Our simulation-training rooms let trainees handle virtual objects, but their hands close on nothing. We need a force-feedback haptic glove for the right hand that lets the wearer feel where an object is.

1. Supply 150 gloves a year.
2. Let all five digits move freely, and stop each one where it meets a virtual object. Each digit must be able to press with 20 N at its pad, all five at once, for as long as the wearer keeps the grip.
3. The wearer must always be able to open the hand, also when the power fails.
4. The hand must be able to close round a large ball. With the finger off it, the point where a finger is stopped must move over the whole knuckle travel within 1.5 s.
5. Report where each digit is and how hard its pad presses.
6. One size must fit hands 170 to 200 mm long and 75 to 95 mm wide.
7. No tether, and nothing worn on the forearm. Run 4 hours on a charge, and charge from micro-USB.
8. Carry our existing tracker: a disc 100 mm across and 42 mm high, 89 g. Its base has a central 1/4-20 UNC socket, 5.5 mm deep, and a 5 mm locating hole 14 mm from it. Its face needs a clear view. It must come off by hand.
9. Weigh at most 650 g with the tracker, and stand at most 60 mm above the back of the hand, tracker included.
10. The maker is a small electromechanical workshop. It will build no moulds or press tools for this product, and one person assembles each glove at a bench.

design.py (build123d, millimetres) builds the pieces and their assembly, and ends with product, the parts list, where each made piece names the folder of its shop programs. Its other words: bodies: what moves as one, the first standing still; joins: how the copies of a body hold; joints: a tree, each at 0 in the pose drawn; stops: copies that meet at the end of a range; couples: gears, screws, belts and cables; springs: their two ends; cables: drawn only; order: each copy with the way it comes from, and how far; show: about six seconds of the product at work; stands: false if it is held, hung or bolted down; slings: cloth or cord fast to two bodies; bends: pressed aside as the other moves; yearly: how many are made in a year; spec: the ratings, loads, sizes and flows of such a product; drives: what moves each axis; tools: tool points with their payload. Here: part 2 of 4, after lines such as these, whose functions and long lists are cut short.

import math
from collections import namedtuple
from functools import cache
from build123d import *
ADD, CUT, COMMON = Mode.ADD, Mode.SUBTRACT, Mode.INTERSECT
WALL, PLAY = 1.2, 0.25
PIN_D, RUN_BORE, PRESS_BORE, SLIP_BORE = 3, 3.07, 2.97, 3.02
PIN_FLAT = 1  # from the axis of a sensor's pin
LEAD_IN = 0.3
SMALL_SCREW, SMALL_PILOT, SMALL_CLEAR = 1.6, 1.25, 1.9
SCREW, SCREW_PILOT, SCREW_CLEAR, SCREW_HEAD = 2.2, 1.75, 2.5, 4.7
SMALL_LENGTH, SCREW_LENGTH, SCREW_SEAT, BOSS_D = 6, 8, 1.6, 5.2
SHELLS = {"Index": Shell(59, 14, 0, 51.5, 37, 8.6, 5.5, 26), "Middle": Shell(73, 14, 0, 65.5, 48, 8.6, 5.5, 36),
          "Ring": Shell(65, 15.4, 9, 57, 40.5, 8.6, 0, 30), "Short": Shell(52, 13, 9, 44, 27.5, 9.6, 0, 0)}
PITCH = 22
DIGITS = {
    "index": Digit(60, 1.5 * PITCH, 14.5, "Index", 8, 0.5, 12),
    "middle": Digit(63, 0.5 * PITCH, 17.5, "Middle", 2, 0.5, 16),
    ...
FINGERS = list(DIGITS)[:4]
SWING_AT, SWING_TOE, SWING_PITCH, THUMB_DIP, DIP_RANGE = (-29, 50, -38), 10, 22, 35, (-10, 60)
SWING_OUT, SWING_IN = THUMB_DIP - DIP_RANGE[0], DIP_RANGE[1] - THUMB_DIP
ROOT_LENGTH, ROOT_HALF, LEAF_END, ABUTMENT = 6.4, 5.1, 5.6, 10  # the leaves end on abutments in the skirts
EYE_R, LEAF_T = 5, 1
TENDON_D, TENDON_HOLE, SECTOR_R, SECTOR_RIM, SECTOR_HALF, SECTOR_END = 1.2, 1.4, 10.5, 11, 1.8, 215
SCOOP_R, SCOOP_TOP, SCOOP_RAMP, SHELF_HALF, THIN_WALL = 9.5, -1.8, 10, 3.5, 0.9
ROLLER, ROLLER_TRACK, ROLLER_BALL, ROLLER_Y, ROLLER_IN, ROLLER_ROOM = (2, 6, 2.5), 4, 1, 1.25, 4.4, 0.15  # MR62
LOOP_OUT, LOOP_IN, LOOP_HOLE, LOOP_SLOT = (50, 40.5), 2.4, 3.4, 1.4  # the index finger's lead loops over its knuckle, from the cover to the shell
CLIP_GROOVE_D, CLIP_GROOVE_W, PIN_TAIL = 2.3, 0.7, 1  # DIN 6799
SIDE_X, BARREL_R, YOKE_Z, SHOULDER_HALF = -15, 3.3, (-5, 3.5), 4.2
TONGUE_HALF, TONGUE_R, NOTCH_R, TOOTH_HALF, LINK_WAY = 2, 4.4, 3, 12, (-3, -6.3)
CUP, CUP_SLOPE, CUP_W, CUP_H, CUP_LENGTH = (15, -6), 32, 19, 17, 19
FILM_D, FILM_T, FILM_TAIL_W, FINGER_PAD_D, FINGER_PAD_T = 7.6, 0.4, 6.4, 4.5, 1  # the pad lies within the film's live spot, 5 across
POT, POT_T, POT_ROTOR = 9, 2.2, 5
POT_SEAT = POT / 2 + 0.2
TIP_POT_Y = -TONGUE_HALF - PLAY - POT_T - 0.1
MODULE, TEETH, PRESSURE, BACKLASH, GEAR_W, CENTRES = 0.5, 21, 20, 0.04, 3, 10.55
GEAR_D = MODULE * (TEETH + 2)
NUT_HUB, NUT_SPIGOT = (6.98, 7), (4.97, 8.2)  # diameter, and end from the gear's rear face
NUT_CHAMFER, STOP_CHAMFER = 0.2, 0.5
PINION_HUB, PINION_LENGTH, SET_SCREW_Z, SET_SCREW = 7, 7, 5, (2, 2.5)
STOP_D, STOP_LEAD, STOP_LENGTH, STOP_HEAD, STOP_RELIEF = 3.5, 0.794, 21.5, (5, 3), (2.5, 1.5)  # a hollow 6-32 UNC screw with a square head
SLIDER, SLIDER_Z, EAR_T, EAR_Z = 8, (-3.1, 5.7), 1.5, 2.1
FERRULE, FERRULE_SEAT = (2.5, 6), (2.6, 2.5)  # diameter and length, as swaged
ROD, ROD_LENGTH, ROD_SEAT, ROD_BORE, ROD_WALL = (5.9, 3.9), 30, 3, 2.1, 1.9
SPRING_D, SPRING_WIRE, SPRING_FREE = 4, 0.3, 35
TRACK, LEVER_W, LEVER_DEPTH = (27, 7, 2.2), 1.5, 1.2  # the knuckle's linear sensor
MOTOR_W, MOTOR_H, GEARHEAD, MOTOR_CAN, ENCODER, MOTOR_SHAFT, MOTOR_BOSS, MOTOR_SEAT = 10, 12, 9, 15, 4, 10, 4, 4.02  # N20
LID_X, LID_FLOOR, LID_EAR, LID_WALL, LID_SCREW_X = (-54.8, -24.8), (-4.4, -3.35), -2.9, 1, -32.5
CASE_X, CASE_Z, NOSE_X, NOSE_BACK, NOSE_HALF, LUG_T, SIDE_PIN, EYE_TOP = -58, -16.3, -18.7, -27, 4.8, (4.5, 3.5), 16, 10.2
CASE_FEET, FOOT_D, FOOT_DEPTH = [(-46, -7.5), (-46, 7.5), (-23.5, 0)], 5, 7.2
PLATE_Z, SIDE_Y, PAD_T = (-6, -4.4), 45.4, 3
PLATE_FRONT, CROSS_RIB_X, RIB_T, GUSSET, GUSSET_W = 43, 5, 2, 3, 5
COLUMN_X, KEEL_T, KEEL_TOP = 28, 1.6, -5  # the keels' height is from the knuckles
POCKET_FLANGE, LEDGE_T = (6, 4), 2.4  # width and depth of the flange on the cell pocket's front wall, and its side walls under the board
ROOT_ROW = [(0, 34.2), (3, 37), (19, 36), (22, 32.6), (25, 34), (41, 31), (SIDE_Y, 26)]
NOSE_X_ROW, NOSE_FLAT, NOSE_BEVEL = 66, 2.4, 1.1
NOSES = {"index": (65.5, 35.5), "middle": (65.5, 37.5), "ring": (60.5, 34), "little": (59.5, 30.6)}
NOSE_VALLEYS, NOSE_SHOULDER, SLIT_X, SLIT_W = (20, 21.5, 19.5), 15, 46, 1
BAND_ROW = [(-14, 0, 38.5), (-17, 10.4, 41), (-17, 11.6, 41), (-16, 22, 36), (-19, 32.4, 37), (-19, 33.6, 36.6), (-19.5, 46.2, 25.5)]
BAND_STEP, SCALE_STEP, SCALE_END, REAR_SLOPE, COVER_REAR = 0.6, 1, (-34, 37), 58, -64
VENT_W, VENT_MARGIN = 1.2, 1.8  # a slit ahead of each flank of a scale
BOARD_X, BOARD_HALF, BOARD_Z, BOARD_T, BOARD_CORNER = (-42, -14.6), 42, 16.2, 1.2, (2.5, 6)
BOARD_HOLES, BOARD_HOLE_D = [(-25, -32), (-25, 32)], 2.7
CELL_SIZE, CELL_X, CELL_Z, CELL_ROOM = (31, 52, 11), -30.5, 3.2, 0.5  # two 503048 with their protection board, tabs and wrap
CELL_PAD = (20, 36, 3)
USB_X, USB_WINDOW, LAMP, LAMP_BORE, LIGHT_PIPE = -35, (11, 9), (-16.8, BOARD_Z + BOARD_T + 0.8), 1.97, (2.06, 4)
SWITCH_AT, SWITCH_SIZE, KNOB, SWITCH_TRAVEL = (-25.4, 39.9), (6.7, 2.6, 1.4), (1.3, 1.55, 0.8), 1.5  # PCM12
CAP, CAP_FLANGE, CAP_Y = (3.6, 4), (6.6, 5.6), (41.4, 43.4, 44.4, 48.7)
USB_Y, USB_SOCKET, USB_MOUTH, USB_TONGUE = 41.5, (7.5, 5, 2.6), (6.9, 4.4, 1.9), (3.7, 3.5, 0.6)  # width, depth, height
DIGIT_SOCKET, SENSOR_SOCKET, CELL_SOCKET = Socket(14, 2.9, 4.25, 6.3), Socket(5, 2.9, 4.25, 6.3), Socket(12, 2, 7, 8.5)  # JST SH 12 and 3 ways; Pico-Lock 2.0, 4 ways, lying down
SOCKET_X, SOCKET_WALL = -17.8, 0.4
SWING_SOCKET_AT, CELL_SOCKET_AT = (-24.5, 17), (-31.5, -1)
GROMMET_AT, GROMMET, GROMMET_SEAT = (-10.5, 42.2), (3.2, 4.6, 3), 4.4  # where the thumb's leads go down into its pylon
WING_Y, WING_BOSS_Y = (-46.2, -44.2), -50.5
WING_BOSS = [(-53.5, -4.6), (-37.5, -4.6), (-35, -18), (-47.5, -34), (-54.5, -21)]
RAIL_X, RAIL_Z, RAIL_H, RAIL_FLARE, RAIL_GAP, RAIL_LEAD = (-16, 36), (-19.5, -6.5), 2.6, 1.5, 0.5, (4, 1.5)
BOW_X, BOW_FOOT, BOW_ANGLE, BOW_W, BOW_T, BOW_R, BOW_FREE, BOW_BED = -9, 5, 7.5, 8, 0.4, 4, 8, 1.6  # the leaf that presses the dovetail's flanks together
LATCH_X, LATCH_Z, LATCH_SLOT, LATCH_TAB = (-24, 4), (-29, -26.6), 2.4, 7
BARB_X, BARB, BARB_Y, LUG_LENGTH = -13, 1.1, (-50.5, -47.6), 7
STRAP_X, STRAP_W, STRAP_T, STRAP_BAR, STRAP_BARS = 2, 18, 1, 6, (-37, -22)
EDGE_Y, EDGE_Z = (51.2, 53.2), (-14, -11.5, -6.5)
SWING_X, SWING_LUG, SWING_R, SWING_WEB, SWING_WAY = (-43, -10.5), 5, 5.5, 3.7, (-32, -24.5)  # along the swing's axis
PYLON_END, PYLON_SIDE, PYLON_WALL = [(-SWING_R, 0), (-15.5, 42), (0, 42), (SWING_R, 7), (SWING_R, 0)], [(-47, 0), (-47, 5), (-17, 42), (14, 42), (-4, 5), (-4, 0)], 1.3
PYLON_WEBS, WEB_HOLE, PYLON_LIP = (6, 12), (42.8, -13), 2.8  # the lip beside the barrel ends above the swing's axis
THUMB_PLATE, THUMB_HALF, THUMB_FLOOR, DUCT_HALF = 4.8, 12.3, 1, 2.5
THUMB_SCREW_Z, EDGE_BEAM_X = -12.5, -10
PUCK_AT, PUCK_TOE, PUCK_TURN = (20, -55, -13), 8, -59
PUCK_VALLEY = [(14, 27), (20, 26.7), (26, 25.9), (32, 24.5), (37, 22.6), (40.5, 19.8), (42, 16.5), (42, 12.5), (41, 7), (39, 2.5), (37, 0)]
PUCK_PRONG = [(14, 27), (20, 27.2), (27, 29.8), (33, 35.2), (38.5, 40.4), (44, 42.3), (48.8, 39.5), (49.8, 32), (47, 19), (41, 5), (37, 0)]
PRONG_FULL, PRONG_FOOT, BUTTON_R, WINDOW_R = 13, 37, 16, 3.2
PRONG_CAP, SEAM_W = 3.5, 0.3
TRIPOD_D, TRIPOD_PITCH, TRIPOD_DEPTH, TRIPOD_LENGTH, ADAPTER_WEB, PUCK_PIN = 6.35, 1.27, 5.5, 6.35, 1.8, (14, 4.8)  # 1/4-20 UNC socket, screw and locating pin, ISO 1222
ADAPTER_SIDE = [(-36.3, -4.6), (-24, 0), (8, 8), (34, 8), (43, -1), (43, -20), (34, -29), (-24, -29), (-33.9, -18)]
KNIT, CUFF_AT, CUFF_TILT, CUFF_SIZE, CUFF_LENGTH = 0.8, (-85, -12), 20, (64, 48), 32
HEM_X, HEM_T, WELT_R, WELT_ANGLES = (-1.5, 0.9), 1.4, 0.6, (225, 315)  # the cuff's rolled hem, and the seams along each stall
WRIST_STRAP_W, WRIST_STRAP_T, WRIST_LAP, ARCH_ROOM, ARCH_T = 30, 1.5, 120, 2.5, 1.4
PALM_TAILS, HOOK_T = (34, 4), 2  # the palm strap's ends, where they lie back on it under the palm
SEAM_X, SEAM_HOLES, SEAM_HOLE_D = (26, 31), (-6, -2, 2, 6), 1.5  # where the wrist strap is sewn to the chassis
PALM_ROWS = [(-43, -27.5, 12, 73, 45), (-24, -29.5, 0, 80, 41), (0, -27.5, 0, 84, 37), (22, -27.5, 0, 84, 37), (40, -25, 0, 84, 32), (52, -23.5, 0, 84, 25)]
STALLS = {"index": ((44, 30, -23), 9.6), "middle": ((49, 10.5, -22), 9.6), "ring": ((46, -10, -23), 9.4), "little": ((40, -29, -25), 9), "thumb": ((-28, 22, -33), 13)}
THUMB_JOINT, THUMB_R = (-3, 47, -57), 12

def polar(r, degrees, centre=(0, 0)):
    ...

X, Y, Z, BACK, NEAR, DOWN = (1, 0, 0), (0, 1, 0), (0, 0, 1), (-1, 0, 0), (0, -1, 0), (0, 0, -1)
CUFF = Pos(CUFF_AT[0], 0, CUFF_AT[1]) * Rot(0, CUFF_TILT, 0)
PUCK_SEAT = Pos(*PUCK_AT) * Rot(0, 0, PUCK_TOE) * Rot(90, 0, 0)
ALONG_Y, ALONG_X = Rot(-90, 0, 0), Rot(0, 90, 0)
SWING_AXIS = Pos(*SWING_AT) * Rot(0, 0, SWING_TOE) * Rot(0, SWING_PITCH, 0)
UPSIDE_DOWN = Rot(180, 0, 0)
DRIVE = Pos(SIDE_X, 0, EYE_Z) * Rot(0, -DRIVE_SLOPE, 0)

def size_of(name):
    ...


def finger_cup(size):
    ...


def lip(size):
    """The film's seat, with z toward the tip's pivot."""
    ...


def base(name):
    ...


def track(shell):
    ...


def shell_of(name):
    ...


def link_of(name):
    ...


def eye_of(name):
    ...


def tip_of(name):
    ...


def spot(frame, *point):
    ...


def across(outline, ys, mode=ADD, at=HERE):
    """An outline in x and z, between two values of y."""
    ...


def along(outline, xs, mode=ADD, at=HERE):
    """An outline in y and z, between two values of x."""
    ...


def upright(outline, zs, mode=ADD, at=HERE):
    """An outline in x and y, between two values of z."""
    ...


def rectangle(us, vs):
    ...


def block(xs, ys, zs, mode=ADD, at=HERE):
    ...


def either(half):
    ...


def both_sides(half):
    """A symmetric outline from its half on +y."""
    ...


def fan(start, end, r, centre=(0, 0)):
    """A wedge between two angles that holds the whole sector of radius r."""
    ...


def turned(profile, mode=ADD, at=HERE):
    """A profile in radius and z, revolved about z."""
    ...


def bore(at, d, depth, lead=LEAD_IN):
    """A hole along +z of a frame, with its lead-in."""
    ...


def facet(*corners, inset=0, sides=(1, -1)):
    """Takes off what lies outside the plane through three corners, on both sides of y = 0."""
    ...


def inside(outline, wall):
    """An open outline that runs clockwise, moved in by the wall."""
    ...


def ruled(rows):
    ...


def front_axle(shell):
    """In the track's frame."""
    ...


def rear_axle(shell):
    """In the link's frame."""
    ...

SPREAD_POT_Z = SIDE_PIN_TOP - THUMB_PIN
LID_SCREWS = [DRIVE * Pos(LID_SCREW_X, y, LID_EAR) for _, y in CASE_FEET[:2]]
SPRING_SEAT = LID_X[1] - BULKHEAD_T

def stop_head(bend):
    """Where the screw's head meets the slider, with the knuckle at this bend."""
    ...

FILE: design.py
def gear_outline():
    """Involute teeth; one points along x."""
    pitch_r = MODULE * TEETH / 2
    root_r, base_r = pitch_r - 1.25 * MODULE, pitch_r * math.cos(math.radians(PRESSURE))

    def involute(r):
        angle = math.acos(min(base_r / r, 1))
        return math.tan(angle) - angle

    def half(r):
        return math.degrees(math.pi / (2 * TEETH) - BACKLASH / (2 * pitch_r) + involute(pitch_r) - involute(r))

    radii = (root_r, pitch_r, GEAR_D / 2)
    with BuildSketch() as sketch:
        with BuildLine():
            for k in range(TEETH):
                mid = k * 360 / TEETH
                rising, falling = ([polar(r, mid + way * half(r)) for r in radii] for way in (-1, 1))
                ThreePointArc(*rising)
                Line(rising[-1], falling[-1])
                ThreePointArc(*falling[::-1])
                Line(falling[0], polar(root_r, mid + 360 / TEETH - half(root_r)))
        make_face()
    return sketch.sketch


@cache
def make_stop_nut():
    """A gear with the screw's thread in it; its hub runs in the radial bearing and bears on the thrust bearing."""
    (hub, shoulder), (spigot, end) = NUT_HUB, NUT_SPIGOT
    with BuildPart() as part:
        extrude(gear_outline(), GEAR_W)
        turned([(0, GEAR_W), (hub / 2, GEAR_W), (hub / 2, shoulder - NUT_CHAMFER), (hub / 2 - NUT_CHAMFER, shoulder), (spigot / 2, shoulder), (spigot / 2, end), (0, end)])
        upright(((0, 0), STOP_D), (0, end), CUT)
    return part.part


@cache
def make_pinion():
    with BuildPart() as part:
        extrude(gear_outline(), GEAR_W)
        upright(((0, 0), PINION_HUB), (GEAR_W, PINION_LENGTH))
        upright(((0, 0), SLIP_BORE), (0, PINION_LENGTH), CUT)
        along(((0, SET_SCREW_Z), SET_SCREW[0]), (0, PINION_HUB), CUT)
    return part.part


@cache
def make_stop_screw():
    """From the face that meets the slider; one start, right hand."""
    (side, head), (neck, relief), r = STOP_HEAD, STOP_RELIEF, STOP_D / 2
    end = head + STOP_LENGTH
    with BuildPart() as part:
        block(either(side / 2), either(side / 2), (0, head))
        turned([(0, head), (neck / 2, head), (neck / 2, head + relief), (r, head + relief), (r, end - STOP_CHAMFER), (r - STOP_CHAMFER, end), (0, end)])
        upright(((0, 0), TENDON_HOLE), (0, end), CUT)
    return part.part


@cache
def make_slider():
    """The tendon's ferrule sits in its rear face; its ear rides on the rod and takes the return spring."""
    half = STOP_HEAD[0] / 2
    with BuildPart() as part:
        block((-SLIDER, 0), either(half), SLIDER_Z)
        block((-SLIDER, EAR_T - SLIDER), (half, ROD[0] + ROD_WALL), (EAR_Z, SLIDER_Z[1]))
        along(((0, 0), TENDON_HOLE), (-SLIDER, 0), CUT)
        along((ROD, ROD_BORE), (-SLIDER, 0), CUT)
        block([x - SLIDER / 2 for x in either(LEVER_W / 2)], (-half, LEVER_DEPTH - half), SLIDER_Z, CUT)
        along(((0, 0), FERRULE_SEAT[0]), (-SLIDER, FERRULE_SEAT[1] - SLIDER), CUT)
    return part.part


# ---- Chassis and covers
FEET = [spot(base(name), x, y, CASE_Z) for name in FINGERS for x, y in CASE_FEET]
KEELS = {DIGITS[a].y - PITCH / 2: min(DIGITS[a].z, DIGITS[b].z) for a, b in zip(FINGERS, FINGERS[1:])}  # between two drives, by the lower one's knuckle
COLUMNS = [Vector(COLUMN_X, y, z + KEEL_TOP) for y, z in KEELS.items()]
BOARD_SEATS = [Vector(x, y, BOARD_Z) for x, y in BOARD_HOLES]
KNOB_Z = SWITCH_SIZE[2] / 2
STRAP_WALL_X = (STRAP_X - 4, STRAP_X + STRAP_W + 4)
SWING_POT_X = SWING_X[1] + PLAY + SWING_LUG
SWING_LUGS = [SWING_AXIS * Pos(SWING_X[0] - PLAY - SWING_LUG, 0, 0) * ALONG_X, SWING_AXIS * Pos(SWING_POT_X, 0, 0) * ALONG_X.inverse()]


def lane(name):
    """The strip of the hand's back that belongs to a finger."""
    y = DIGITS[name].y
    return y - PITCH / 2 - 5 * (name == "little"), y + PITCH / 2 + 5 * (name == "index")


def whole_row(half, foot):
    """A section of a cover from its half, clockwise from foot to foot."""
    half = [*half, (half[-1][0], foot)]
    return [(-y, z) for y, z in half[:0:-1]] + half


def bevelled(row):
    """The section with a narrow bevel beside each housing's flat."""
    out = []
    for k, (y, z) in enumerate(row):
        way = {2: -1, 0: 1}.get(k % 3) if 1 < k < len(row) - 2 else None
        out += [(y, z), (y + way * NOSE_BEVEL, z - 0.6 * NOSE_BEVEL)][::way] if way else [(y, z)]
    return out


@cache
def housings(wall=0):
    foot = PLATE_Z[1] - wall
    nose = [(-SIDE_Y, foot), (-SIDE_Y, NOSE_SHOULDER)]
    for name, valley in zip(FINGERS[::-1], (*NOSE_VALLEYS[::-1], None)):
        y, top = DIGITS[name].y, NOSES[name][1]
        nose += [(y - NOSE_FLAT, top), (y + NOSE_FLAT, top), *([(y + PITCH / 2, valley)] if valley else [])]
    nose += [(SIDE_Y, NOSE_SHOULDER), (SIDE_Y, foot)]
    rows = {0: whole_row(ROOT_ROW, foot), NOSE_X_ROW: nose}
    return ruled([[(x, *p) for p in (inside(row, wall) if wall else bevelled(row))] for x, row in rows.items()])


@cache
def make_back_cover():
    """The four housings in one piece, parted by slits toward their noses."""
    with BuildPart() as room:
        add(housings(WALL))
        for name in FINGERS:
            x, top = NOSES[name]
            block((x - 4, NOSE_X_ROW), lane(name), (top - 2.2, top + 5), CUT)
        for at in COLUMNS:
            upright(((at.X, at.Y), BOSS_D), (at.Z, at.Z + SCREW_LENGTH + 1), CUT)
            block((at.X - 2, at.X + 2), (at.Y - 0.8, at.Y + 0.8), (at.Z, 45), CUT)
    with BuildPart() as part:
        add(housings())
        add(room.part, mode=CUT)
        for name in FINGERS:
            d, (x, top) = DIGITS[name], NOSES[name]
            across([(x - 5, top + 1), (x, top - 1), (x - 0.5, top - 2.6), (d.x - 7, d.z + 5), (d.x - 10.5, PLATE_Z[0]), (80, PLATE_Z[0]), (80, top + 1)], lane(name), CUT)
        for k in (-1, 0, 1):
            block((SLIT_X, 80), [k * PITCH + y for y in either(SLIT_W / 2)], (0, 45), CUT)
        upright((LOOP_OUT, LOOP_HOLE), (NOSE_SHOULDER, 45), CUT)
        block((LOOP_OUT[0], NOSE_X_ROW), [LOOP_OUT[1] + y for y in either(LOOP_SLOT / 2)], (NOSE_SHOULDER, 45), CUT)  # lets the lead in from the edge
        for name in FINGERS:  # room for the tendon's sector under each nose
            across(((0, 0), 2 * (SECTOR_RIM + 0.4)), either(SECTOR_HALF + 2.8), CUT, base(name))
        for at in COLUMNS:
            bore(Pos(at), SCREW_PILOT, SCREW_LENGTH - 0.5)
    return part.part


@cache
def wrist_body(wall=0, foot=PLATE_Z[1]):
    def row(half):
        xs = [p[0] for p in half] + [half[-1][0]]
        outline = whole_row([p[1:] for p in half], foot)
        return [(x, *p) for x, p in zip(xs[:0:-1] + xs, inside(outline, wall) if wall else outline)]

    front = [(-0.1, y, z) for y, z in ROOT_ROW]
    lip = [(-0.1 - BAND_STEP, y * BAND_ROW[-1][1] / SIDE_Y, z + BAND_STEP) for y, z in ROOT_ROW]
    scales = [(x - 1.3 * SCALE_STEP, y, z + SCALE_STEP) for x, y, z in BAND_ROW]
    rear = [(COVER_REAR, y, z + SCALE_STEP - 2) for x, y, z in BAND_ROW]
    rows = [[(0, *p[1:]) for p in front], [(x - 2, y, z) for x, y, z in BAND_ROW], rear] if wall else [front, lip, BAND_ROW, scales, rear]
    slope = Rot(0, -REAR_SLOPE, 0)
    with BuildPart() as part:
        add(ruled([row(half) for half in rows]))
        block((-80, 40), either(60), (-wall, 60), CUT, Pos(SCALE_END[0], 0, SCALE_END[1]) * slope)
        facet((-23, 46.2, 25.5), (-47, 46.2, -4.4), (-35, 43.5, 27), inset=wall)
        facet((-35.5, 43.5, 27), (-53.5, 45, -4.4), (-59, 30, -4.4), inset=wall)
        facet((0, 46.2, 25.3), (-20, 46.2, 24.2), (0, 45.2, 27.7), inset=wall)  # the bevel along the band's ends
    return part.part


def cuff_prism(grown, xs):
    with BuildSketch(Plane(CUFF * Plane.YZ.offset(xs[0]).location)) as sketch:
        SlotOverall(CUFF_SIZE[0] + 2 * grown, CUFF_SIZE[1] + 2 * grown)
    return Solid.extrude(sketch.sketch.face(), Plane(CUFF).x_dir * (xs[1] - xs[0]))


@cache
def make_wrist_cover():
    """A folded band and four scales, over the board and the cell."""
    top = BOARD_Z + BOARD_T
    with BuildPart() as room:
        add(wrist_body(WALL, PLATE_Z[0]))
        for at in BOARD_HOLES:
            upright((at, BOSS_D), (top, 45), CUT)
    with BuildPart() as part:
        add(wrist_body())
        add(room.part, mode=CUT)
        add(cuff_prism(ARCH_ROOM, (0, 80)), mode=CUT)
        for x, y in BOARD_HOLES:
            bore(Pos(x, y, top), SCREW_PILOT, SCREW_LENGTH - 1.5)
        for a, b in (BAND_ROW[k:k + 2] for k in (0, 2, 3, 5)):
            for side in (1, -1):
                start, end = (Vector(x, side * y, z) for x, y, z in (a, b))
                flank = Plane(start, x_dir=end - start, z_dir=(end - start).cross(Vector(BACK) * side))
                block((VENT_MARGIN, (end - start).length - 1.5 * VENT_MARGIN), (0, -side * VENT_W), either(3), CUT, flank.location * Pos(0, -side * 0.3, 0))
        # Openings on the thumb's side for the micro-USB plug, the switch and the light pipe
        for x, z, size, r in ((USB_X, top + 1.3, USB_WINDOW, 3), (SWITCH_AT[0], top + KNOB_Z, (CAP[0] + SWITCH_TRAVEL + 2 * PLAY, CAP[1] + 2 * PLAY), 0.5)):
            with BuildSketch(Plane.XZ.offset(-BOARD_HALF)):
                with Locations((x, z)):
                    RectangleRounded(*size, r)
            extrude(amount=-6, mode=CUT)
        across((LAMP, LAMP_BORE), (BOARD_HALF, BOARD_HALF + 6), CUT)
    return part.part


@cache
def make_switch_cap():
    """Goes into the wrist cover from inside and stands proud of it."""
    fork, flange, wall, end = CAP_Y
    with BuildPart() as part:
        with BuildSketch(Plane.XZ.offset(-end)):
            RectangleRounded(*CAP, 0.5)
        extrude(amount=end - wall)
        chamfer(part.faces().sort_by(Axis.Y)[-1].edges(), LEAD_IN)
        block(either(CAP_FLANGE[0] / 2), (flange, wall), either(CAP_FLANGE[1] / 2))
        block(either(CAP[0] / 2), (fork, flange), (-KNOB[2] / 2, CAP[1] / 2))
        across(both_sides([(KNOB[0] / 2 + 0.05, KNOB[2]), (KNOB[0] / 2 + 0.05, 0), (KNOB[0] / 2 + LEAD_IN, -KNOB[2] / 2)]), (fork, flange), CUT)
    return part.part


def screw_post(at, top):
    """A post on the plate with a screw's seat just under its top."""
    upright(((at.X, at.Y), SCREW_HEAD + 2.2), (PLATE_Z[0], top))
    upright(((at.X, at.Y), SCREW_HEAD), (PLATE_Z[0] - GUSSET, top - SCREW_SEAT), CUT)
    upright(((at.X, at.Y), SCREW_CLEAR), (PLATE_Z[0], top), CUT)


def dovetail(deeper=0, narrower=0):
    root, top = WING_Y[0], WING_Y[0] - RAIL_H - deeper
    low, high = RAIL_Z[0] + narrower, RAIL_Z[1] - narrower
    flare = RAIL_FLARE * (1 + deeper / RAIL_H)
    return [(root, low), (top, low - flare), (top, high + flare), (root, high)]


BOW = Pos(BOW_X, WING_Y[0] - RAIL_H + BOW_BED, (sum(RAIL_Z) - BOW_W) / 2) * Rot(90, 0, 0)


@cache
def pylon(wall=0):
    """From the swing's axis up to the plate."""
    with BuildPart() as part:
        along(inside(PYLON_END, wall), either(60), at=SWING_AXIS)
        across(inside(PYLON_SIDE, wall), either(30), COMMON, SWING_AXIS)
        block(either(90), either(90), (PLATE_Z[0 if wall else 1], 60), CUT)
        if wall:
            block(either(60), either(30), (-1, SWING_R + PLAY + wall), CUT, SWING_AXIS)
    return part.part

@cache
def make_chassis():
    """The plate on the back of the hand, with the wing that takes the puck's adapter."""
    cell = [[c + v for v in either(size / 2 + CELL_ROOM)] for c, size in zip((CELL_X, 0), CELL_SIZE)]
    frames = [(cell[0][0] - WALL, cell[0][0] + WALL), (cell[0][1] - WALL, cell[0][1] + WALL)]  # the pocket's ends run on into the thumb's pylon
    with BuildPart() as inner:  # wrist arch and the cell's pocket
        add(cuff_prism(ARCH_ROOM + ARCH_T, (10, 80)))
        for side in (1, -1):
            block(cell[0], (side * cell[1][1], side * (cell[1][1] + WALL)), (PLATE_Z[1], CELL_Z + 7))
            block(cell[0], (side * 14, side * (14 + WALL)), (PLATE_Z[1], CELL_Z))
        for x in (cell[0][0] - WALL, cell[0][1]):
            block((x, x + WALL), either(cell[1][1] + WALL), (PLATE_Z[1], CELL_Z + 9))
        for xs in frames:
            along([(cell[1][1], PLATE_Z[1]), (cell[1][1], CELL_Z + 9), (SIDE_Y, CELL_Z + 2), (SIDE_Y, PLATE_Z[1])], xs)
        across([(frames[0][0], PLATE_Z[1]), (frames[0][1], CELL_Z), (frames[1][1], CELL_Z), (frames[1][1], PLATE_Z[1])], (BOARD_HALF + 1, SIDE_Y))
        for side in (1, -1):
            block((BOARD_X[0] + 2, cell[0][1]), (side * cell[1][1], side * (cell[1][1] + LEDGE_T)), (CELL_Z, BOARD_Z))
        add(wrist_body(WALL + PLAY, PLATE_Z[1]), mode=COMMON)
    with BuildPart() as part:
        add(wrist_body(0, PLATE_Z[0]))
        block((COVER_REAR, 0), either(50), PLATE_Z, COMMON)
        for name in FINGERS:
            d, ys = DIGITS[name], [max(-SIDE_Y, min(SIDE_Y, y)) for y in lane(name)]
            seat = d.z + CASE_Z
            block((-1, PLATE_FRONT), ys, PLATE_Z)
            for x in (PLATE_FRONT - RIB_T, CROSS_RIB_X):  # ribs under the drives
                block((x, x + RIB_T), [max(WALL + PLAY - SIDE_Y, min(SIDE_Y - WALL - PLAY, y)) for y in ys], (PLATE_Z[1], seat))
            block((CROSS_RIB_X, PLATE_FRONT), [d.y + y for y in either(RIB_T / 2)], (PLATE_Z[1], seat - 1))
        # Keels between the drives lead the fingers' moment back to the wrist, and a flange on the pocket's front wall takes their pull to its side walls
        pocket, brim, rim = cell[0][1], cell[0][1] + POCKET_FLANGE[0], CELL_Z + 9
        for y, z in KEELS.items():
            across([(pocket, PLATE_Z[1]), (pocket, rim), (brim, rim), (COLUMN_X - BOSS_D, z + KEEL_TOP), (COLUMN_X, z + KEEL_TOP), (PLATE_FRONT, z + CASE_Z), (PLATE_FRONT, PLATE_Z[1])],
                   [y + v for v in either(KEEL_T / 2)])
        flange = both_sides([(max(KEELS) + KEEL_T / 2, brim), (cell[1][1] + LEDGE_T, pocket + WALL), (cell[1][1] + LEDGE_T, pocket)])
        upright([(x, y) for y, x in flange], (rim - POCKET_FLANGE[1], rim))
        add(inner.part)
        add(cuff_prism(ARCH_ROOM, (0, 62)), mode=CUT)
        strap = CUFF * Pos(0, 0, CUFF_SIZE[1] / 2)  # the wrist strap's seam
        block(SEAM_X, either(WRIST_FLAT / 2), (WRIST_STRAP_T, ARCH_ROOM + ARCH_T), at=strap)
        for y in SEAM_HOLES:
            upright(((sum(SEAM_X) / 2, y), SEAM_HOLE_D), (0, ARCH_ROOM + ARCH_T), CUT, strap)
        # A gusset under the wing's edge, and the flared beam on the thumb's side, which runs on to the plate's front as a gusset
        along([(WING_Y[1], PLATE_Z[0] - GUSSET), (WING_Y[1], PLATE_Z[0]), (WING_Y[1] + GUSSET_W, PLATE_Z[0])], (WING_BOSS[2][0], PLATE_FRONT))
        along([(-WING_Y[1], PLATE_Z[1]), (EDGE_Y[0] - 2, PLATE_Z[1]), (EDGE_Y[1], EDGE_Z[2]), (EDGE_Y[1], EDGE_Z[0]), (EDGE_Y[0], EDGE_Z[0]), (EDGE_Y[0], EDGE_Z[1]), (-WING_Y[1] - 2, PLATE_Z[0])],
              (EDGE_BEAM_X, STRAP_WALL_X[1]))
        along([(SIDE_Y, PLATE_Z[0] - GUSSET), (SIDE_Y, PLATE_Z[0]), (SIDE_Y - GUSSET_W, PLATE_Z[0])], (STRAP_X, PLATE_FRONT))
        for at in FEET + COLUMNS + BOARD_SEATS:
            screw_post(at, at.Z)
        # Wing with its faceted rear boss
        low = STRAP_BARS[0]
        across([WING_BOSS[0], (PLATE_FRONT, WING_BOSS[0][1]), (PLATE_FRONT, -22), (STRAP_X + STRAP_W + 5, low), (STRAP_X - 5, low), (BARB_X, LATCH_Z[0] - 4), (BARB_X - 4, -30), (-40, -30), *WING_BOSS[3:]], WING_Y)
        add(ruled([[(x, WING_Y[0], z) for x, z in WING_BOSS], [(x, WING_BOSS_Y, z) for x, z in [(-50.5, -5.6), (-38.2, -5.6), (-35.8, -17.8), (-46.5, -30.5), (-51.5, -20.5)]]]))
        across([(-49.5, -8), (-40, -8), (-38, -17.5), (-46, -27), (-50, -20)], (WING_BOSS_Y + 1.6, WING_Y[1]), CUT)
        # Dovetail with a tapered end and a bed for its leaf, and the lug of the adapter's latch
        along(dovetail(), (RAIL_X[0], RAIL_X[1] - RAIL_LEAD[0]))
        add(ruled([[(x, *p) for p in dovetail(0, narrower)] for x, narrower in ((RAIL_X[1] - RAIL_LEAD[0], 0), (RAIL_X[1], RAIL_LEAD[1]))]))
        block((-PLAY, RAIL_X[1] - BOW_X), (-0.5, BOW_W + 0.5), (0, BOW_BED), CUT, BOW)
        block((BARB_X + 0.1, BARB_X + LUG_LENGTH), (BARB_Y[0], WING_Y[0]), (LATCH_Z[0] - 4, LATCH_Z[0] - PLAY))
        # The bars for the palm strap
        block(STRAP_WALL_X, EDGE_Y, (STRAP_BARS[1], EDGE_Z[0]))
        for z, ys in zip(STRAP_BARS, (WING_Y, EDGE_Y)):
            block((STRAP_X - 0.5, STRAP_X + STRAP_W + 0.5), ys, (z + STRAP_BAR - 1, z + STRAP_BAR + 2), CUT)
            along(((sum(ys) / 2, z + STRAP_BAR - 1), ys[1] - ys[0]), (STRAP_X - 0.5, STRAP_X + STRAP_W + 0.5))
        # The thumb's pylon, a closed box through which its leads run; its lugs, the tooth that ends the swing and the seat of its sensor
        rear, front, barrel = SWING_X[0] - PLAY - SWING_LUG, SWING_POT_X + POT_T, (SWING_X[0] - PLAY, SWING_X[1] + PLAY)
        add(pylon())
        along(((0, 0), 2 * SWING_R), (rear, front), at=SWING_AXIS)
        along(rectangle(either(POT_SEAT + THIN_WALL), either(POT_SEAT + THIN_WALL)), (SWING_POT_X - 1, front), at=SWING_AXIS)
        with BuildPart(mode=CUT):
            along(((0, 0), 2 * (SWING_R + PLAY)), barrel, at=SWING_AXIS)
            block(barrel, (0, 2 * SWING_R), (-SWING_R, SWING_WEB + PLAY), at=SWING_AXIS * Rot(-DIP_RANGE[0], 0, 0))
            block(barrel, (-2 * SWING_R, 0), (-SWING_R, PYLON_LIP), at=SWING_AXIS)
            along([(0, 0), *(polar(2 * SWING_R, 90 + side * TOOTH_HALF) for side in (1, -1))], barrel, CUT, SWING_AXIS)
            along(((0, 0), 2 * (NOTCH_R + PLAY)), barrel, at=SWING_AXIS)
        add(pylon(PYLON_WALL), mode=CUT)
        block(SWING_WAY, either(DUCT_HALF), (0, 2 * SWING_R), CUT, SWING_AXIS)
        along(rectangle(either(POT_SEAT), either(POT_SEAT)), (SWING_POT_X, front), CUT, SWING_AXIS)
        block((SWING_POT_X, front + WALL), either(1.5), (0, POT), CUT, SWING_AXIS)  # the sensor's lead
        for x, deep in zip((cell[0][0] - WALL, cell[0][1]), PYLON_WEBS):  # webs under the pocket's ends
            with BuildPart():
                add(pylon())
                block((x, x + WALL), (0, 60), (PLATE_Z[0] - deep, PLATE_Z[0]), COMMON)
        for lug in SWING_LUGS:
            bore(lug, RUN_BORE, SWING_LUG)
        along((WEB_HOLE, GROMMET_SEAT + 1), (cell[0][1], cell[0][1] + WALL), CUT)
        upright((GROMMET_AT, GROMMET_SEAT + 2 * WALL), (PLATE_Z[1] - GROMMET[2], PLATE_Z[1]))
        bore(Pos(*GROMMET_AT, PLATE_Z[1]) * UPSIDE_DOWN, GROMMET_SEAT, GROMMET[2])
    return part.part


THUMB_X, THUMB_TAIL, THUMB_HIP = (-78, NOSE_X), 6, -71
THUMB_SCREWS = [Pos(THUMB_X[0], 0, THUMB_SCREW_Z) * ALONG_X, Pos(CASE_FEET[2][0], THUMB_HALF, THUMB_SCREW_Z) * Rot(90, 0, 0)]  # inward, from the cover's tail and side
THUMB_UNDER = CASE_Z - THUMB_PLATE
BARREL_BORES = [(base("thumb").inverse() * SWING_AXIS * Pos(end, 0, 0) * turn, abs(end - way)) for end, way, turn in zip(SWING_X, SWING_WAY, (ALONG_X, ALONG_X.inverse()))]
THUMB_ROWS = [(THUMB_HIP - 1, 8.5, 8.2, THUMB_HALF - 0.6, 5.5), (-66, 9, 9, THUMB_HALF, 6.5), (-38, 9, 14.2, THUMB_HALF, 10), (-27, 5, 14.6, THUMB_HALF, 7)]  # x, flat, top, side, shoulder


@cache
def make_thumb_bracket():
    """A ribbed plate under the thumb's drive, on a barrel that swings in the chassis."""
    hinge, floor = base("thumb").inverse() * SWING_AXIS, THUMB_UNDER + THUMB_FLOOR
    axis = hinge.position.Z
    barrel, way = ([x - DIGITS["thumb"].x for x in xs] for xs in (SWING_X, SWING_WAY))
    with BuildPart() as part:
        upright([(x, y) for y, x in both_sides([(THUMB_TAIL, THUMB_X[0]), (THUMB_HALF, THUMB_HIP), (THUMB_HALF, THUMB_X[1])])], (THUMB_UNDER, CASE_Z))
        rim = THUMB_HALF - WALL
        for side in (1, -1):
            for xs in ((THUMB_HIP + 1, CASE_FEET[0][0] - 4), (CASE_FEET[0][0] + 4, NOSE_BACK)):
                block(xs, (side * (SWING_WEB + 1), side * rim), (floor, CASE_Z), CUT)
        block(barrel, either(SWING_WEB), (axis, THUMB_UNDER))
        along(((0, 0), 2 * SWING_R), SWING_X, at=hinge)
        along(fan(90 - SWING_OUT - TOOTH_HALF, 90 + SWING_IN + TOOTH_HALF, SWING_R), SWING_X, CUT, hinge)
        along(((0, 0), 2 * NOTCH_R), SWING_X, at=hinge)
        along(((0, 0), 2 * (SWING_R - WALL)), SWING_WAY, CUT, hinge)
        across([(way[1], axis), (way[1], CASE_Z), (THUMB_HIP + 1, CASE_Z), (THUMB_HIP + 1, floor), (way[0] - 3, floor), (way[0], floor - 3), (way[0], axis)], either(DUCT_HALF), CUT)
        block((THUMB_HIP + 1, CASE_X), (-rim, 0), (floor, CASE_Z), CUT)
        for at, depth in BARREL_BORES:
            bore(at, PRESS_BORE, depth)
        # Seat of the spread's sensor
        block((NOSE_X - 2, SIDE_X + POT / 2 + WALL), either(POT / 2 + WALL), (THUMB_UNDER + 1.5, CASE_Z))
        block((NOSE_X + 0.3, SIDE_X + POT / 2 + WALL), either(POT / 2 + WALL), (CASE_Z, SPREAD_POT_Z + POT_T))
        block((NOSE_X, SIDE_X + POT_SEAT), either(POT_SEAT), (SPREAD_POT_Z, 0), CUT)
        block((SIDE_X - 2.5, SIDE_X + 0.5), (0, POT), (SPREAD_POT_Z, 0), CUT)
        upright(((SIDE_X, 0), POT_ROTOR + 0.6), (THUMB_UNDER, 0), CUT)
        for at in CASE_FEET:
            upright((at, SCREW_CLEAR), (THUMB_UNDER, CASE_Z), CUT)
            upright((at, SCREW_HEAD), (axis - SWING_R, CASE_Z - SCREW_SEAT), CUT)
        # Bosses for the cover's screws
        deep, boss_z = SMALL_LENGTH - 0.5, (CASE_Z, THUMB_SCREW_Z + FOOT_D / 2)
        block((THUMB_X[0] + WALL, THUMB_X[0] + WALL + deep), either(FOOT_D / 2), boss_z)
        block([CASE_FEET[2][0] + x for x in either(FOOT_D / 2)], (THUMB_HALF - WALL - deep, THUMB_HALF - WALL), boss_z)
        for at in THUMB_SCREWS:
            bore(at * Pos(0, 0, WALL), SMALL_PILOT, deep)
    return part.part


@cache
def make_thumb_cover():
    """A fifth housing like those on the back of the hand."""
    def hood(wall):
        return ruled([[(x, *p) for p in inside(both_sides([(flat, top), (side, shoulder), (side, CASE_Z - wall)])[3:] + [(flat, top), (side, shoulder), (side, CASE_Z - wall)], wall)]
                      for x, flat, top, side, shoulder in [(THUMB_X[0] + wall, 3, 3, THUMB_TAIL + 0.5 * wall, 0), *THUMB_ROWS, (NOSE_X + wall, 4, 13.2, THUMB_HALF, 4)]])

    with BuildPart() as part:
        add(hood(0))
        add(hood(WALL), mode=CUT)
        for at in THUMB_SCREWS:
            upright(((0, 0), SMALL_CLEAR), (0, 2 * WALL), CUT, at)
    return part.part


@cache
def make_adapter():
    """Slides onto the wing from the front until it clicks, and carries the puck on a tripod screw."""
    inner, low = WING_Y[0] - RAIL_GAP, LATCH_Z[0]
    with BuildPart() as part:
        across(ADAPTER_SIDE, (inner, -66))
        block(either(90), either(60), (0, 30), CUT, PUCK_SEAT)
        for corners in (((-36.3, 50, -4.6), (-33.9, 50, -18), (-12, 59.5, -10)), ((-24, 50, 0), (8, 52, 8), (-8, 59, -4)), ((-24, 51, low), (34, 51, low), (0, 58, -24))):
            facet(*corners, sides=(-1,))
        along(dovetail(RAIL_GAP), (-40, RAIL_X[1]), CUT)
        # The latch: a springy arm with a square barb, and a tab that lifts it
        block((-40, LATCH_X[1]), (inner, -66), (LATCH_Z[1], LATCH_Z[1] + LATCH_SLOT), CUT)
        across([(BARB_X, low), (BARB_X, low - BARB), (BARB_X - 0.8, low - BARB), (BARB_X - 4, low)], BARB_Y)
        block((LATCH_X[0], LATCH_X[0] + LATCH_TAB), (BARB_Y[0] - 0.4, BARB_Y[0] - 7), (low - 2, LATCH_Z[1]))
        upright(((0, 0), TRIPOD_D + 0.35), (-15, 0), CUT, PUCK_SEAT)
        upright(((0, 0), 13), (-15, -ADAPTER_WEB), CUT, PUCK_SEAT)
        block((-14, 1.5), (inner - RAIL_H - 1.6, -66), (-21.5, -4), CUT)  # pockets
        for xs, zs in (((7, 35), (-2, 5)), ((8, 34), (-27, -23.5))):
            with BuildPart(mode=CUT):
                block(xs, (inner, -60), zs)
                block(either(90), either(60), (-2, 30), CUT, PUCK_SEAT)
                block(either(90), (BARB_Y[0], -60), (low, -20), CUT)
        turned([(0, 0), (PUCK_PIN[1] / 2, 0), (PUCK_PIN[1] / 2, 2.5), (PUCK_PIN[1] / 2 - 0.5, 3), (0, 3)], at=PUCK_SEAT * Pos(-PUCK_PIN[0], 0, 0))
    return part.part


def board_outline(inset=0):
    rear, front, half = BOARD_X[0] + inset, BOARD_X[1] - inset, BOARD_HALF - inset
    side = [(front, half), (rear + BOARD_CORNER[0], half), (rear, half - BOARD_CORNER[1])]
    return side + [(x, -y) for x, y in reversed(side)]


@cache
def make_main_board():
    with BuildPart() as part:
        with BuildSketch():
            Polygon(*board_outline(), align=None)
            with Locations(*BOARD_HOLES):
                Circle(BOARD_HOLE_D / 2, mode=CUT)
        extrude(amount=BOARD_T)
    return part.part


# ---- Soft pieces
PAD_X_RANGE, PAD_HALF, PAD_CORNER, PAD_HOLE = (-22, 33.5), 38, 8, 5


@cache
def make_hand_pad():
    """Its holes let a driver through to the screws above it."""
    with BuildPart() as part:
        with BuildSketch():
            with Locations((sum(PAD_X_RANGE) / 2, 0)):
                RectangleRounded(PAD_X_RANGE[1] - PAD_X_RANGE[0], 2 * PAD_HALF, PAD_CORNER)
            with Locations(*((at.X, at.Y) for at in FEET + COLUMNS if at.X < PAD_X_RANGE[1] and abs(at.Y) < PAD_HALF)):
                Circle(PAD_HOLE / 2, mode=CUT)
        extrude(amount=PAD_T)
    return part.part


@cache
def make_cell_pad():
    """Squeezed between board and cell."""
    with BuildPart() as part:
        with BuildSketch():
            RectangleRounded(*CELL_PAD[:2], 2)
        extrude(amount=CELL_PAD[2])
    return part.part


def strip(first, bends, thickness, width):
    """A strip that lies along x from 0 on z = 0 and is turned up or down: the flat's length, then (angle, inner radius, flat) at each turn."""
    with BuildPart() as part:
        block((0, first), (0, width), (0, thickness))
        for start, heading, turns in ((first, 1, bends[0]), (0, -1, bends[1])):
            frame = Pos(start, 0, 0) if heading > 0 else Pos(0, width, 0) * Rot(0, 0, 180)
            for angle, radius, flat in turns:
                centre = Pos(0, 0, thickness + radius if angle > 0 else -radius)
                with BuildSketch(Plane(frame * Plane.YZ.location)) as section:
                    Polygon(*rectangle((0, width), (0, thickness)), align=None)
                revolve(section.sketch, Axis((frame * centre).position, Plane(frame).y_dir * -math.copysign(1, angle)), abs(angle))
                frame = frame * centre * Rot(0, -angle, 0) * centre.inverse()
                block((0, flat), (0, width), (0, thickness), at=frame)
                frame *= Pos(flat, 0, 0)
    return part.part


WRIST_FLAT = CUFF_SIZE[0] - CUFF_SIZE[1]
WRIST_R = CUFF_SIZE[1] / 2
WRIST_BENDS = ([(180, WRIST_R, WRIST_FLAT - 2)], [(180, WRIST_R + (WRIST_STRAP_T + 0.05) / 2, WRIST_FLAT), (WRIST_LAP, WRIST_R + WRIST_STRAP_T + 0.05, 1)])
PALM_UNDER, STRAP_R = PALM_ROWS[2][1] - PALM_ROWS[2][4] / 2, (WING_Y[1] - WING_Y[0]) / 2
PALM_ENDS = [(EDGE_Y[0] - STRAP_T, STRAP_BARS[1], 24), (WING_Y[1] + STRAP_T, STRAP_BARS[0], 9)]  # y, bar, radius round the hand's edge
PALM_FLAT = sum(abs(y) - r for y, _, r in PALM_ENDS)
PALM_BENDS = tuple([(90, r, leg), (-180, STRAP_R, leg), (-90, r + STRAP_T + 2 * STRAP_R, tail)]
                   for (_, z, r), tail in zip(PALM_ENDS, PALM_TAILS) for leg in [z + STRAP_BAR - 1 - PALM_UNDER - r])
BOW_RISE, BOW_SLOPE, BOW_SAG = BOW_BED + RAIL_GAP - BOW_T, math.sin(math.radians(BOW_ANGLE)), 1 - math.cos(math.radians(BOW_ANGLE))
BOW_BENDS = ([(BOW_ANGLE, BOW_R, (BOW_RISE - (2 * BOW_R + BOW_T) * BOW_SAG) / BOW_SLOPE), (-2 * BOW_ANGLE, BOW_R, (BOW_RISE - BOW_R * BOW_SAG) / BOW_SLOPE)], [])


@cache
def make_wrist_strap():
    """Webbing with hooks on one face and loops on the other, that holds the chassis's rear down; its ends lap by 70, and by 50 on a wrist 200 round."""
    return strip(WRIST_FLAT, WRIST_BENDS, WRIST_STRAP_T, WRIST_STRAP_W)


@cache
def make_palm_strap():
    """Loop-faced webbing that passes under the palm and round the chassis's two bars."""
    return strip(PALM_FLAT, PALM_BENDS, STRAP_T, STRAP_W)


@cache
def make_hook_tab():
    with BuildPart() as part:
        block((0, PALM_TAILS[0]), (0, STRAP_W), (0, HOOK_T))
    return part.part


@cache
def make_rail_spring():
    """A bow that presses the adapter out onto the dovetail's flanks with 20 N."""
    return strip(BOW_FOOT, BOW_BENDS, BOW_T, BOW_W)


# ---- Bought pieces
@cache
def palm_body(wall=0):
    def section(frame, width, thickness):
        with BuildSketch(Plane(frame * Plane.YZ.location)) as sketch:
            SlotOverall(width - 2 * wall, thickness - 2 * wall)
        return sketch.sketch.face().outer_wire()

    rows = [section(CUFF * Pos(x, 0, 0), *CUFF_SIZE) for x in (-wall, CUFF_LENGTH)]
    rows += [section(Pos(x - wall * (x == PALM_ROWS[-1][0]), 0, z) * Rot(0, tilt, 0), width, thickness) for x, z, tilt, width, thickness in PALM_ROWS]
    return Solid.make_loft(rows, ruled=True)


@cache
def stall_body(name, wall=0):
    """A tube through the digit's joints that ends round in the tip's cup, with a seam along each side."""
    size = size_of(name)
    cup = tip_of(name) * finger_cup(size)
    (root, r), end = STALLS[name], spot(cup, -size * CUP_LENGTH, 0, 0)
    joints = [(Vector(root), r), *([(Vector(THUMB_JOINT), THUMB_R)] if name == "thumb" else [])]
    ways = [(b - a[0]).normalized() for a, b in zip(joints, [j[0] for j in joints[1:]] + [end])]
    facing = [ways[0], *((a + b).normalized() for a, b in zip(ways, ways[1:]))]
    across_hand, half_w, half_h = Plane(cup).y_dir, size * CUP_W / 2 - 0.1 - wall, size * CUP_H / 2 - 0.1 - wall
    rings = [Wire.make_circle(r - wall, Plane(at, x_dir=across_hand - way * across_hand.dot(way), z_dir=way)) for (at, r), way in zip(joints, facing)]

    def ring(x, share=1, z=0):
        return Wire([Edge.make_ellipse(share * half_w, share * half_h, Plane(spot(cup, x, 0, z), x_dir=across_hand, z_dir=Plane(cup).x_dir))])

    rings += [ring(1 - size * CUP_LENGTH, z=-4.6 * size), ring(-size * CUP_LENGTH / 3)]
    rings += [ring(half_h * along_x, share) for along_x, share in (polar(1, angle) for angle in (90, 72, 54, 36, 18))]
    with BuildPart() as part:
        add(Solid.make_loft(rings, ruled=True))
        for angle in () if wall else WELT_ANGLES:
            start, end = (ring @ (angle / 360) for ring in rings[len(joints) - 1:len(joints) + 1])
            upright(((0, 0), 2 * WELT_R), (WELT_R, (end - start).length - 2 * WELT_R), at=Plane(start, z_dir=end - start).location)
        block(either(20), either(15), (-5, FILM_T + FINGER_PAD_T + wall), CUT, tip_of(name) * lip(size))
    return part.part


@cache
def make_glove():
    with BuildPart() as part:
        add(cuff_prism(HEM_T, HEM_X))
        fillet([edge for face in part.faces().filter_by(Plane(CUFF * Plane.YZ.location)) for edge in face.edges()], HEM_T - 0.3)
        add(palm_body())
        add(palm_body(KNIT), mode=CUT)
        add(cuff_prism(-KNIT, (HEM_X[0], 0)), mode=CUT)
        for name in DIGITS:
            add(stall_body(name, KNIT), mode=CUT)
    return part.part


@cache
def make_stall(name):
    with BuildPart() as part:
        add(stall_body(name))
        add(palm_body(), mode=CUT)
        add(stall_body(name, KNIT), mode=CUT)
    return part.part


def dimple(at, d, depth):
    """A sensor's window at the foot of a cone that opens along +z."""
    turned([(0, -depth), (WINDOW_R, -depth), (d / 2, 0), (d / 2 + 3, 4), (0, 4)], CUT, at)


@cache
def make_puck():
    """Vive Tracker: a low dome that rises into three prongs."""
    def ring(valley, prong):
        if valley == prong:
            points = [(*polar(valley[0], a), valley[1]) for a in range(0, 360, 5)]
        else:
            off = [min(max((abs((a + 60) % 120 - 60) - PRONG_FULL) / (PRONG_FOOT - PRONG_FULL), 0), 1) for a in range(0, 360, 5)]
            rise = [(1 - t) ** 3 * (1 + 3 * t) for t in off]
            points = [(*polar(valley[0] + w * (prong[0] - valley[0]), 5 * k), valley[1] + w * (prong[1] - valley[1])) for k, w in enumerate(rise)]
        return Wire([Edge.make_spline(points, periodic=True, parameters=list(range(len(points) + 1)))])

    top = PUCK_VALLEY[0][1]
    with BuildPart() as part:
        add(Solid.make_loft([ring(*pair) for pair in zip(PUCK_VALLEY, PUCK_PRONG)][::-1]))
        for turn in (0, 120, 240):
            cap = Rot(0, 0, turn) * Pos(48, 0, 39.5) * Rot(0, 55, 0)
            dimple(cap, 16, 2)
            turned(rectangle((WINDOW_R, BUTTON_R), (-PRONG_CAP - SEAM_W, -PRONG_CAP)), CUT, cap)
            dimple(Rot(0, 0, turn + 60) * Pos(28.5, 0, 25.4) * Rot(0, -4, 0), 16, 2.2)
            for side in (1, -1):
                dimple(Rot(0, 0, turn + side * 21) * Pos(43.5, 0, 33.5) * Rot(-side * 58, 0, 0), 10, 2)
                dimple(Rot(0, 0, turn + side * 44) * Pos(41.8, 0, 11) * Rot(0, 96, 0), 10, 1.4)
        with BuildSketch(Plane.XY.offset(top + 1)) as button:
            RegularPolygon(BUTTON_R, 3)
            fillet(button.vertices(), 3.5)
            offset(amount=-0.5, mode=CUT)
        extrude(amount=-2, mode=CUT)
        with BuildSketch(Plane.XY.offset(top + 1)) as dish:
            RegularPolygon(BUTTON_R - 5.5, 3)
            fillet(dish.vertices(), 3.2)
        extrude(amount=-1.4, mode=CUT)
        upright(((0, 0), TRIPOD_D), (0, TRIPOD_DEPTH), CUT)
        upright(((-PUCK_PIN[0], 0), PUCK_PIN[1] + 0.3), (0, 4), CUT, Rot(0, 0, -PUCK_TURN))
    return part.part


@cache
def make_screw(d, length, head_d, head_h, pointed=True):
    tip = 0.8 * d if pointed else 0.1 * d
    with BuildPart() as part:
        turned([(0, -length), (0.1 * d if pointed else 0.4 * d, -length), (d / 2, tip - length), (d / 2, 0), (head_d / 2, 0), (head_d / 2, 0.55 * head_h), (head_d / 3, head_h), (0, head_h)])
        if pointed:
            for turn in (0, 90):
                block(either(0.5 * d), either(0.11 * d), (0.45 * head_h, head_h), CUT, Rot(0, 0, turn))
        else:
            upright([polar(0.36 * d, 60 * k) for k in range(6)], (0.3 * head_h, head_h), CUT)
    return part.part


@cache
def make_set_screw(d, length):
    with BuildPart() as part:
        turned([(0, -length), (0.38 * d, -length), (d / 2, 0.12 * d - length), (d / 2, 0), (0, 0)])
        upright([polar(0.28 * d, 60 * k) for k in range(6)], (-0.6 * d, 0), CUT)
    return part.part


@cache
def make_dowel(d, length, grooves=None):
    """A grooved pin has three grooves between two shares of its length."""
    with BuildPart() as part:
        upright(((0, 0), d), (0, length))
        chamfer(part.edges().filter_by(GeomType.CIRCLE), 0.1 * d)
        for turn in (0, 120, 240) if grooves else ():
            upright([(0.38 * d, 0), (0.6 * d, -0.12 * d), (0.6 * d, 0.12 * d)], [share * length for share in grooves], CUT, Rot(0, 0, turn))
    return part.part


@cache
def make_clip():
    with BuildPart() as part:
        turned(rectangle((CLIP_GROOVE_D / 2, 3), (0, 0.6)))
        upright([(0, -0.95), (3, -1.2), (3, 1.2), (0, 0.95)], (0, 0.6), CUT)
    return part.part


@cache
def make_ring(bore_d, outer_d, width):
    with BuildPart() as part:
        turned(rectangle((bore_d / 2, outer_d / 2), (0, width)))
    return part.part


def roller_core(grown, mode):
    # The inner ring and its row of balls, drawn as one ridge
    upright(((0, 0), ROLLER_TRACK + 2 * grown), (0, ROLLER[2]), mode)
    with Locations((0, 0, ROLLER[2] / 2)):
        Torus(ROLLER_TRACK / 2, ROLLER_BALL / 2 + grown, mode=mode)


@cache
def make_roller_hub():
    with BuildPart() as part:
        roller_core(0, ADD)
        upright(((0, 0), ROLLER[0]), (0, ROLLER[2]), CUT)
    return part.part


@cache
def make_roller_tyre():
    with BuildPart() as part:
        upright(((0, 0), ROLLER[1]), (0, ROLLER[2]))
        roller_core(0.03, CUT)
    return part.part


@cache
def make_motor():
    """N20 gearmotor with an encoder on its tail; the shaft leaves at z = 0."""
    can = (-GEARHEAD - MOTOR_CAN, -GEARHEAD)
    with BuildPart() as part:
        block(either(MOTOR_H / 2), either(MOTOR_W / 2), (-GEARHEAD, 0))
        for zs in ((-4, -1), (-8, -5)):
            for side in (1, -1):
                block(either(3.5), (side * 4, side * MOTOR_W), zs, CUT)
        upright(((0, 0), MOTOR_H), can)
        block(either(MOTOR_H / 2), either(MOTOR_W / 2), (can[0] - 1, 0), COMMON)
        block(either(MOTOR_H / 2), either(MOTOR_W / 2), (can[0] - 1, can[0]))
        upright(((0, 0), 9), (can[0] - ENCODER, can[0]))
        upright(((0, 0), MOTOR_BOSS), (0, 0.7))
        upright(((0, 0), PIN_D + 0.06), (-4, 1), CUT)
    return part.part


@cache
def make_motor_shaft():
    with BuildPart() as part:
        upright(((0, 0), PIN_D), (-3.95, MOTOR_SHAFT))
        block((PIN_FLAT, PIN_D), either(PIN_D), (2, MOTOR_SHAFT), CUT)
    return part.part


@cache
def make_sensor_case():
    with BuildPart() as part:
        with BuildSketch():
            RectangleRounded(POT, POT, 0.8)
            Circle(POT_ROTOR / 2 + 0.03, mode=CUT)
        extrude(amount=POT_T)
        upright(((0, 0), POT_ROTOR + 1.56), (0.67, POT_T - 0.67), CUT)
    return part.part


@cache
def make_sensor_rotor():
    with BuildPart() as part:
        with BuildSketch():
            Circle(PIN_D / 2 + 0.01)
            Polygon(*rectangle((PIN_FLAT + 0.01, PIN_D), either(PIN_D)), align=None, mode=CUT)
        socket = extrude(amount=POT_T, mode=Mode.PRIVATE)
        upright(((0, 0), POT_ROTOR), (0.1, POT_T - 0.1))
        upright(((0, 0), POT_ROTOR + 1.5), (0.7, POT_T - 0.7))
        add(socket, mode=CUT)
    return part.part


@cache
def make_track():
    with BuildPart() as part:
        block(either(TRACK[0] / 2), (-TRACK[2], 0), [LID_FLOOR[1] + z for z in (0, TRACK[1])])
        block(either(TRACK[0] / 2 - 1.5), (-1.73, 0), either(LEVER_W / 2 + 0.03), CUT)
        block(either(TRACK[0] / 2 - 1.5), (-1.73, -0.47), either(1.53), CUT)
    return part.part


@cache
def make_lever():
    with BuildPart() as part:
        block(either(2), (-1.7, -0.5), either(1.5))
        block(either(LEVER_W / 2 - 0.02), (-0.5, LID_WALL + LEVER_DEPTH), either(LEVER_W / 2))
    return part.part


def spring_length(name):
    return SPRING_SEAT - stop_head(DIGITS[name].bend) + SLIDER - EAR_T


def make_return_spring(name):
    """Keeps the tendon taut: 0.8 N over a straight finger, 2.1 N over a closed one."""
    return make_ring(SPRING_D - 2 * SPRING_WIRE, SPRING_D, spring_length(name))

@cache
def make_switch():
    with BuildPart() as part:
        block(either(SWITCH_SIZE[0] / 2), either(SWITCH_SIZE[1] / 2), (0, SWITCH_SIZE[2]))
        for xs, ys in ((either((KNOB[0] + SWITCH_TRAVEL) / 2), (0, SWITCH_SIZE[1])), (either((KNOB[0] + SWITCH_TRAVEL) / 2 + 0.6), (-0.03, 0.73))):
            block(xs, ys, [KNOB_Z + z for z in either(KNOB[2] / 2 + 0.03)], CUT)
    return part.part


@cache
def make_knob():
    with BuildPart() as part:
        block(either(KNOB[0] / 2), (0, SWITCH_SIZE[1] / 2 + KNOB[1]), either(KNOB[2] / 2))
        block(either(KNOB[0] / 2 + 0.5), (0, 0.7), either(KNOB[2] / 2))
    return part.part


@cache
def make_usb_socket():
    """Micro-USB, with its mouth at y = 0."""
    middle, rear = USB_SOCKET[2] / 2, -USB_MOUTH[1]
    with BuildPart() as part:
        block(either(USB_SOCKET[0] / 2), (-USB_SOCKET[1], 0), (0, USB_SOCKET[2]))
        block(either(USB_MOUTH[0] / 2), (rear, 0), [middle + z for z in either(USB_MOUTH[2] / 2)], CUT)
        block(either(USB_TONGUE[0] / 2), (rear, rear + USB_TONGUE[1]), [middle + z for z in either(USB_TONGUE[2] / 2)])
    return part.part


@cache
def make_cell():
    with BuildPart() as part:
        Box(*CELL_SIZE, align=(Align.CENTER, Align.CENTER, Align.MIN))
        fillet(part.edges().filter_by(Axis.Y), 1.5)
    return part.part


def socket_room(socket, mode, tight=0):
    """The plug's body, with a key on one side."""
    xs, ys = either(socket.width / 2 - SOCKET_WALL), either(socket.length / 2 - SOCKET_WALL + tight)
    block(xs, ys, (1.3, socket.mated), mode)
    block((0, socket.width / 2), either(socket.length / 2 - 1.5), (socket.height - 1.5, socket.mated), mode)


@cache
def make_socket(socket):
    with BuildPart() as part:
        block(either(socket.width / 2), either(socket.length / 2), (0, socket.height))
        socket_room(socket, CUT)
    return part.part


@cache
def make_plug(socket):
    with BuildPart() as part:
        socket_room(socket, ADD, 0.02)
        block(either(socket.width / 2), either(socket.length / 2), (socket.mated - 1, socket.mated))
    return part.part


@cache
def make_film():
    with BuildPart() as part:
        upright(((0, 0), FILM_D), (0, FILM_T))
    return part.part


# ---- Places
THUMB = base("thumb")
BOARD_TOP = Pos(0, 0, BOARD_Z + BOARD_T)
CELL_PLUG = BOARD_TOP * Pos(*CELL_SOCKET_AT, CELL_SOCKET.width / 2) * Rot(0, -90, 0)
SWITCHED_ON = BOARD_TOP * Pos(SWITCH_AT[0] + SWITCH_TRAVEL / 2, 0, KNOB_Z)
SWING_SENSOR = SWING_AXIS * Pos(SWING_POT_X, 0, 0) * ALONG_X
SPREAD_SENSOR = THUMB * Pos(SIDE_X, 0, SPREAD_POT_Z)
TIP_SENSOR = Pos(0, TIP_POT_Y, 0) * ALONG_Y
KNUCKLE_PIN = Pos(0, -ROOT_HALF - LEAF_T, 0) * ALONG_Y
SCREW_PLACES = [Pos(at) for at in FEET] + [THUMB * Pos(x, y, CASE_Z) for x, y in CASE_FEET] + [Pos(at) for at in COLUMNS + BOARD_SEATS]
SMALL_SCREW_PLACES = [base(d) * seat for d in DIGITS for seat in LID_SCREWS]
SMALL_SCREW_PLACES += [THUMB * at * UPSIDE_DOWN for at in THUMB_SCREWS]
SENSOR_PLACES = [tip_of(d) * Rot(0, -CUP_SLOPE, 0) * TIP_SENSOR for d in DIGITS] + [SWING_SENSOR, SPREAD_SENSOR]
ROTOR_PLACES = [eye_of(d) * TIP_SENSOR for d in DIGITS] + [SWING_SENSOR, SPREAD_SENSOR]
FLAT_END = Pos(0, 0, POT_T) * UPSIDE_DOWN
MIDDLE_THIRD = (1 / 3, 2 / 3)
WRIST_STRAP = CUFF * UPSIDE_DOWN * Pos(1, WRIST_FLAT / 2, -CUFF_SIZE[1] / 2 - WRIST_STRAP_T) * Rot(0, 0, -90)
PALM_STRAP = Pos(STRAP_X + STRAP_W, PALM_ENDS[1][0] + PALM_ENDS[1][2], PALM_UNDER - STRAP_T) * Rot(0, 0, 90)


def slider_of(name):
    return base(name) * DRIVE * Pos(stop_head(DIGITS[name].bend), 0, 0)


def spring_of(name):
    return slider_of(name) * Pos(EAR_T - SLIDER, *ROD) * ALONG_X


def film_of(name):
    return tip_of(name) * lip(size_of(name))


def axles_of(name):
    shell = SHELLS[DIGITS[name].shell]
    return shell_of(name) * track(shell) * front_axle(shell), link_of(name) * rear_axle(shell)


def rollers_of(name):
    return [axle * Pos(0, y, 0) * ALONG_Y for axle in axles_of(name) for y in (-ROLLER_Y - ROLLER[2], ROLLER_Y)]
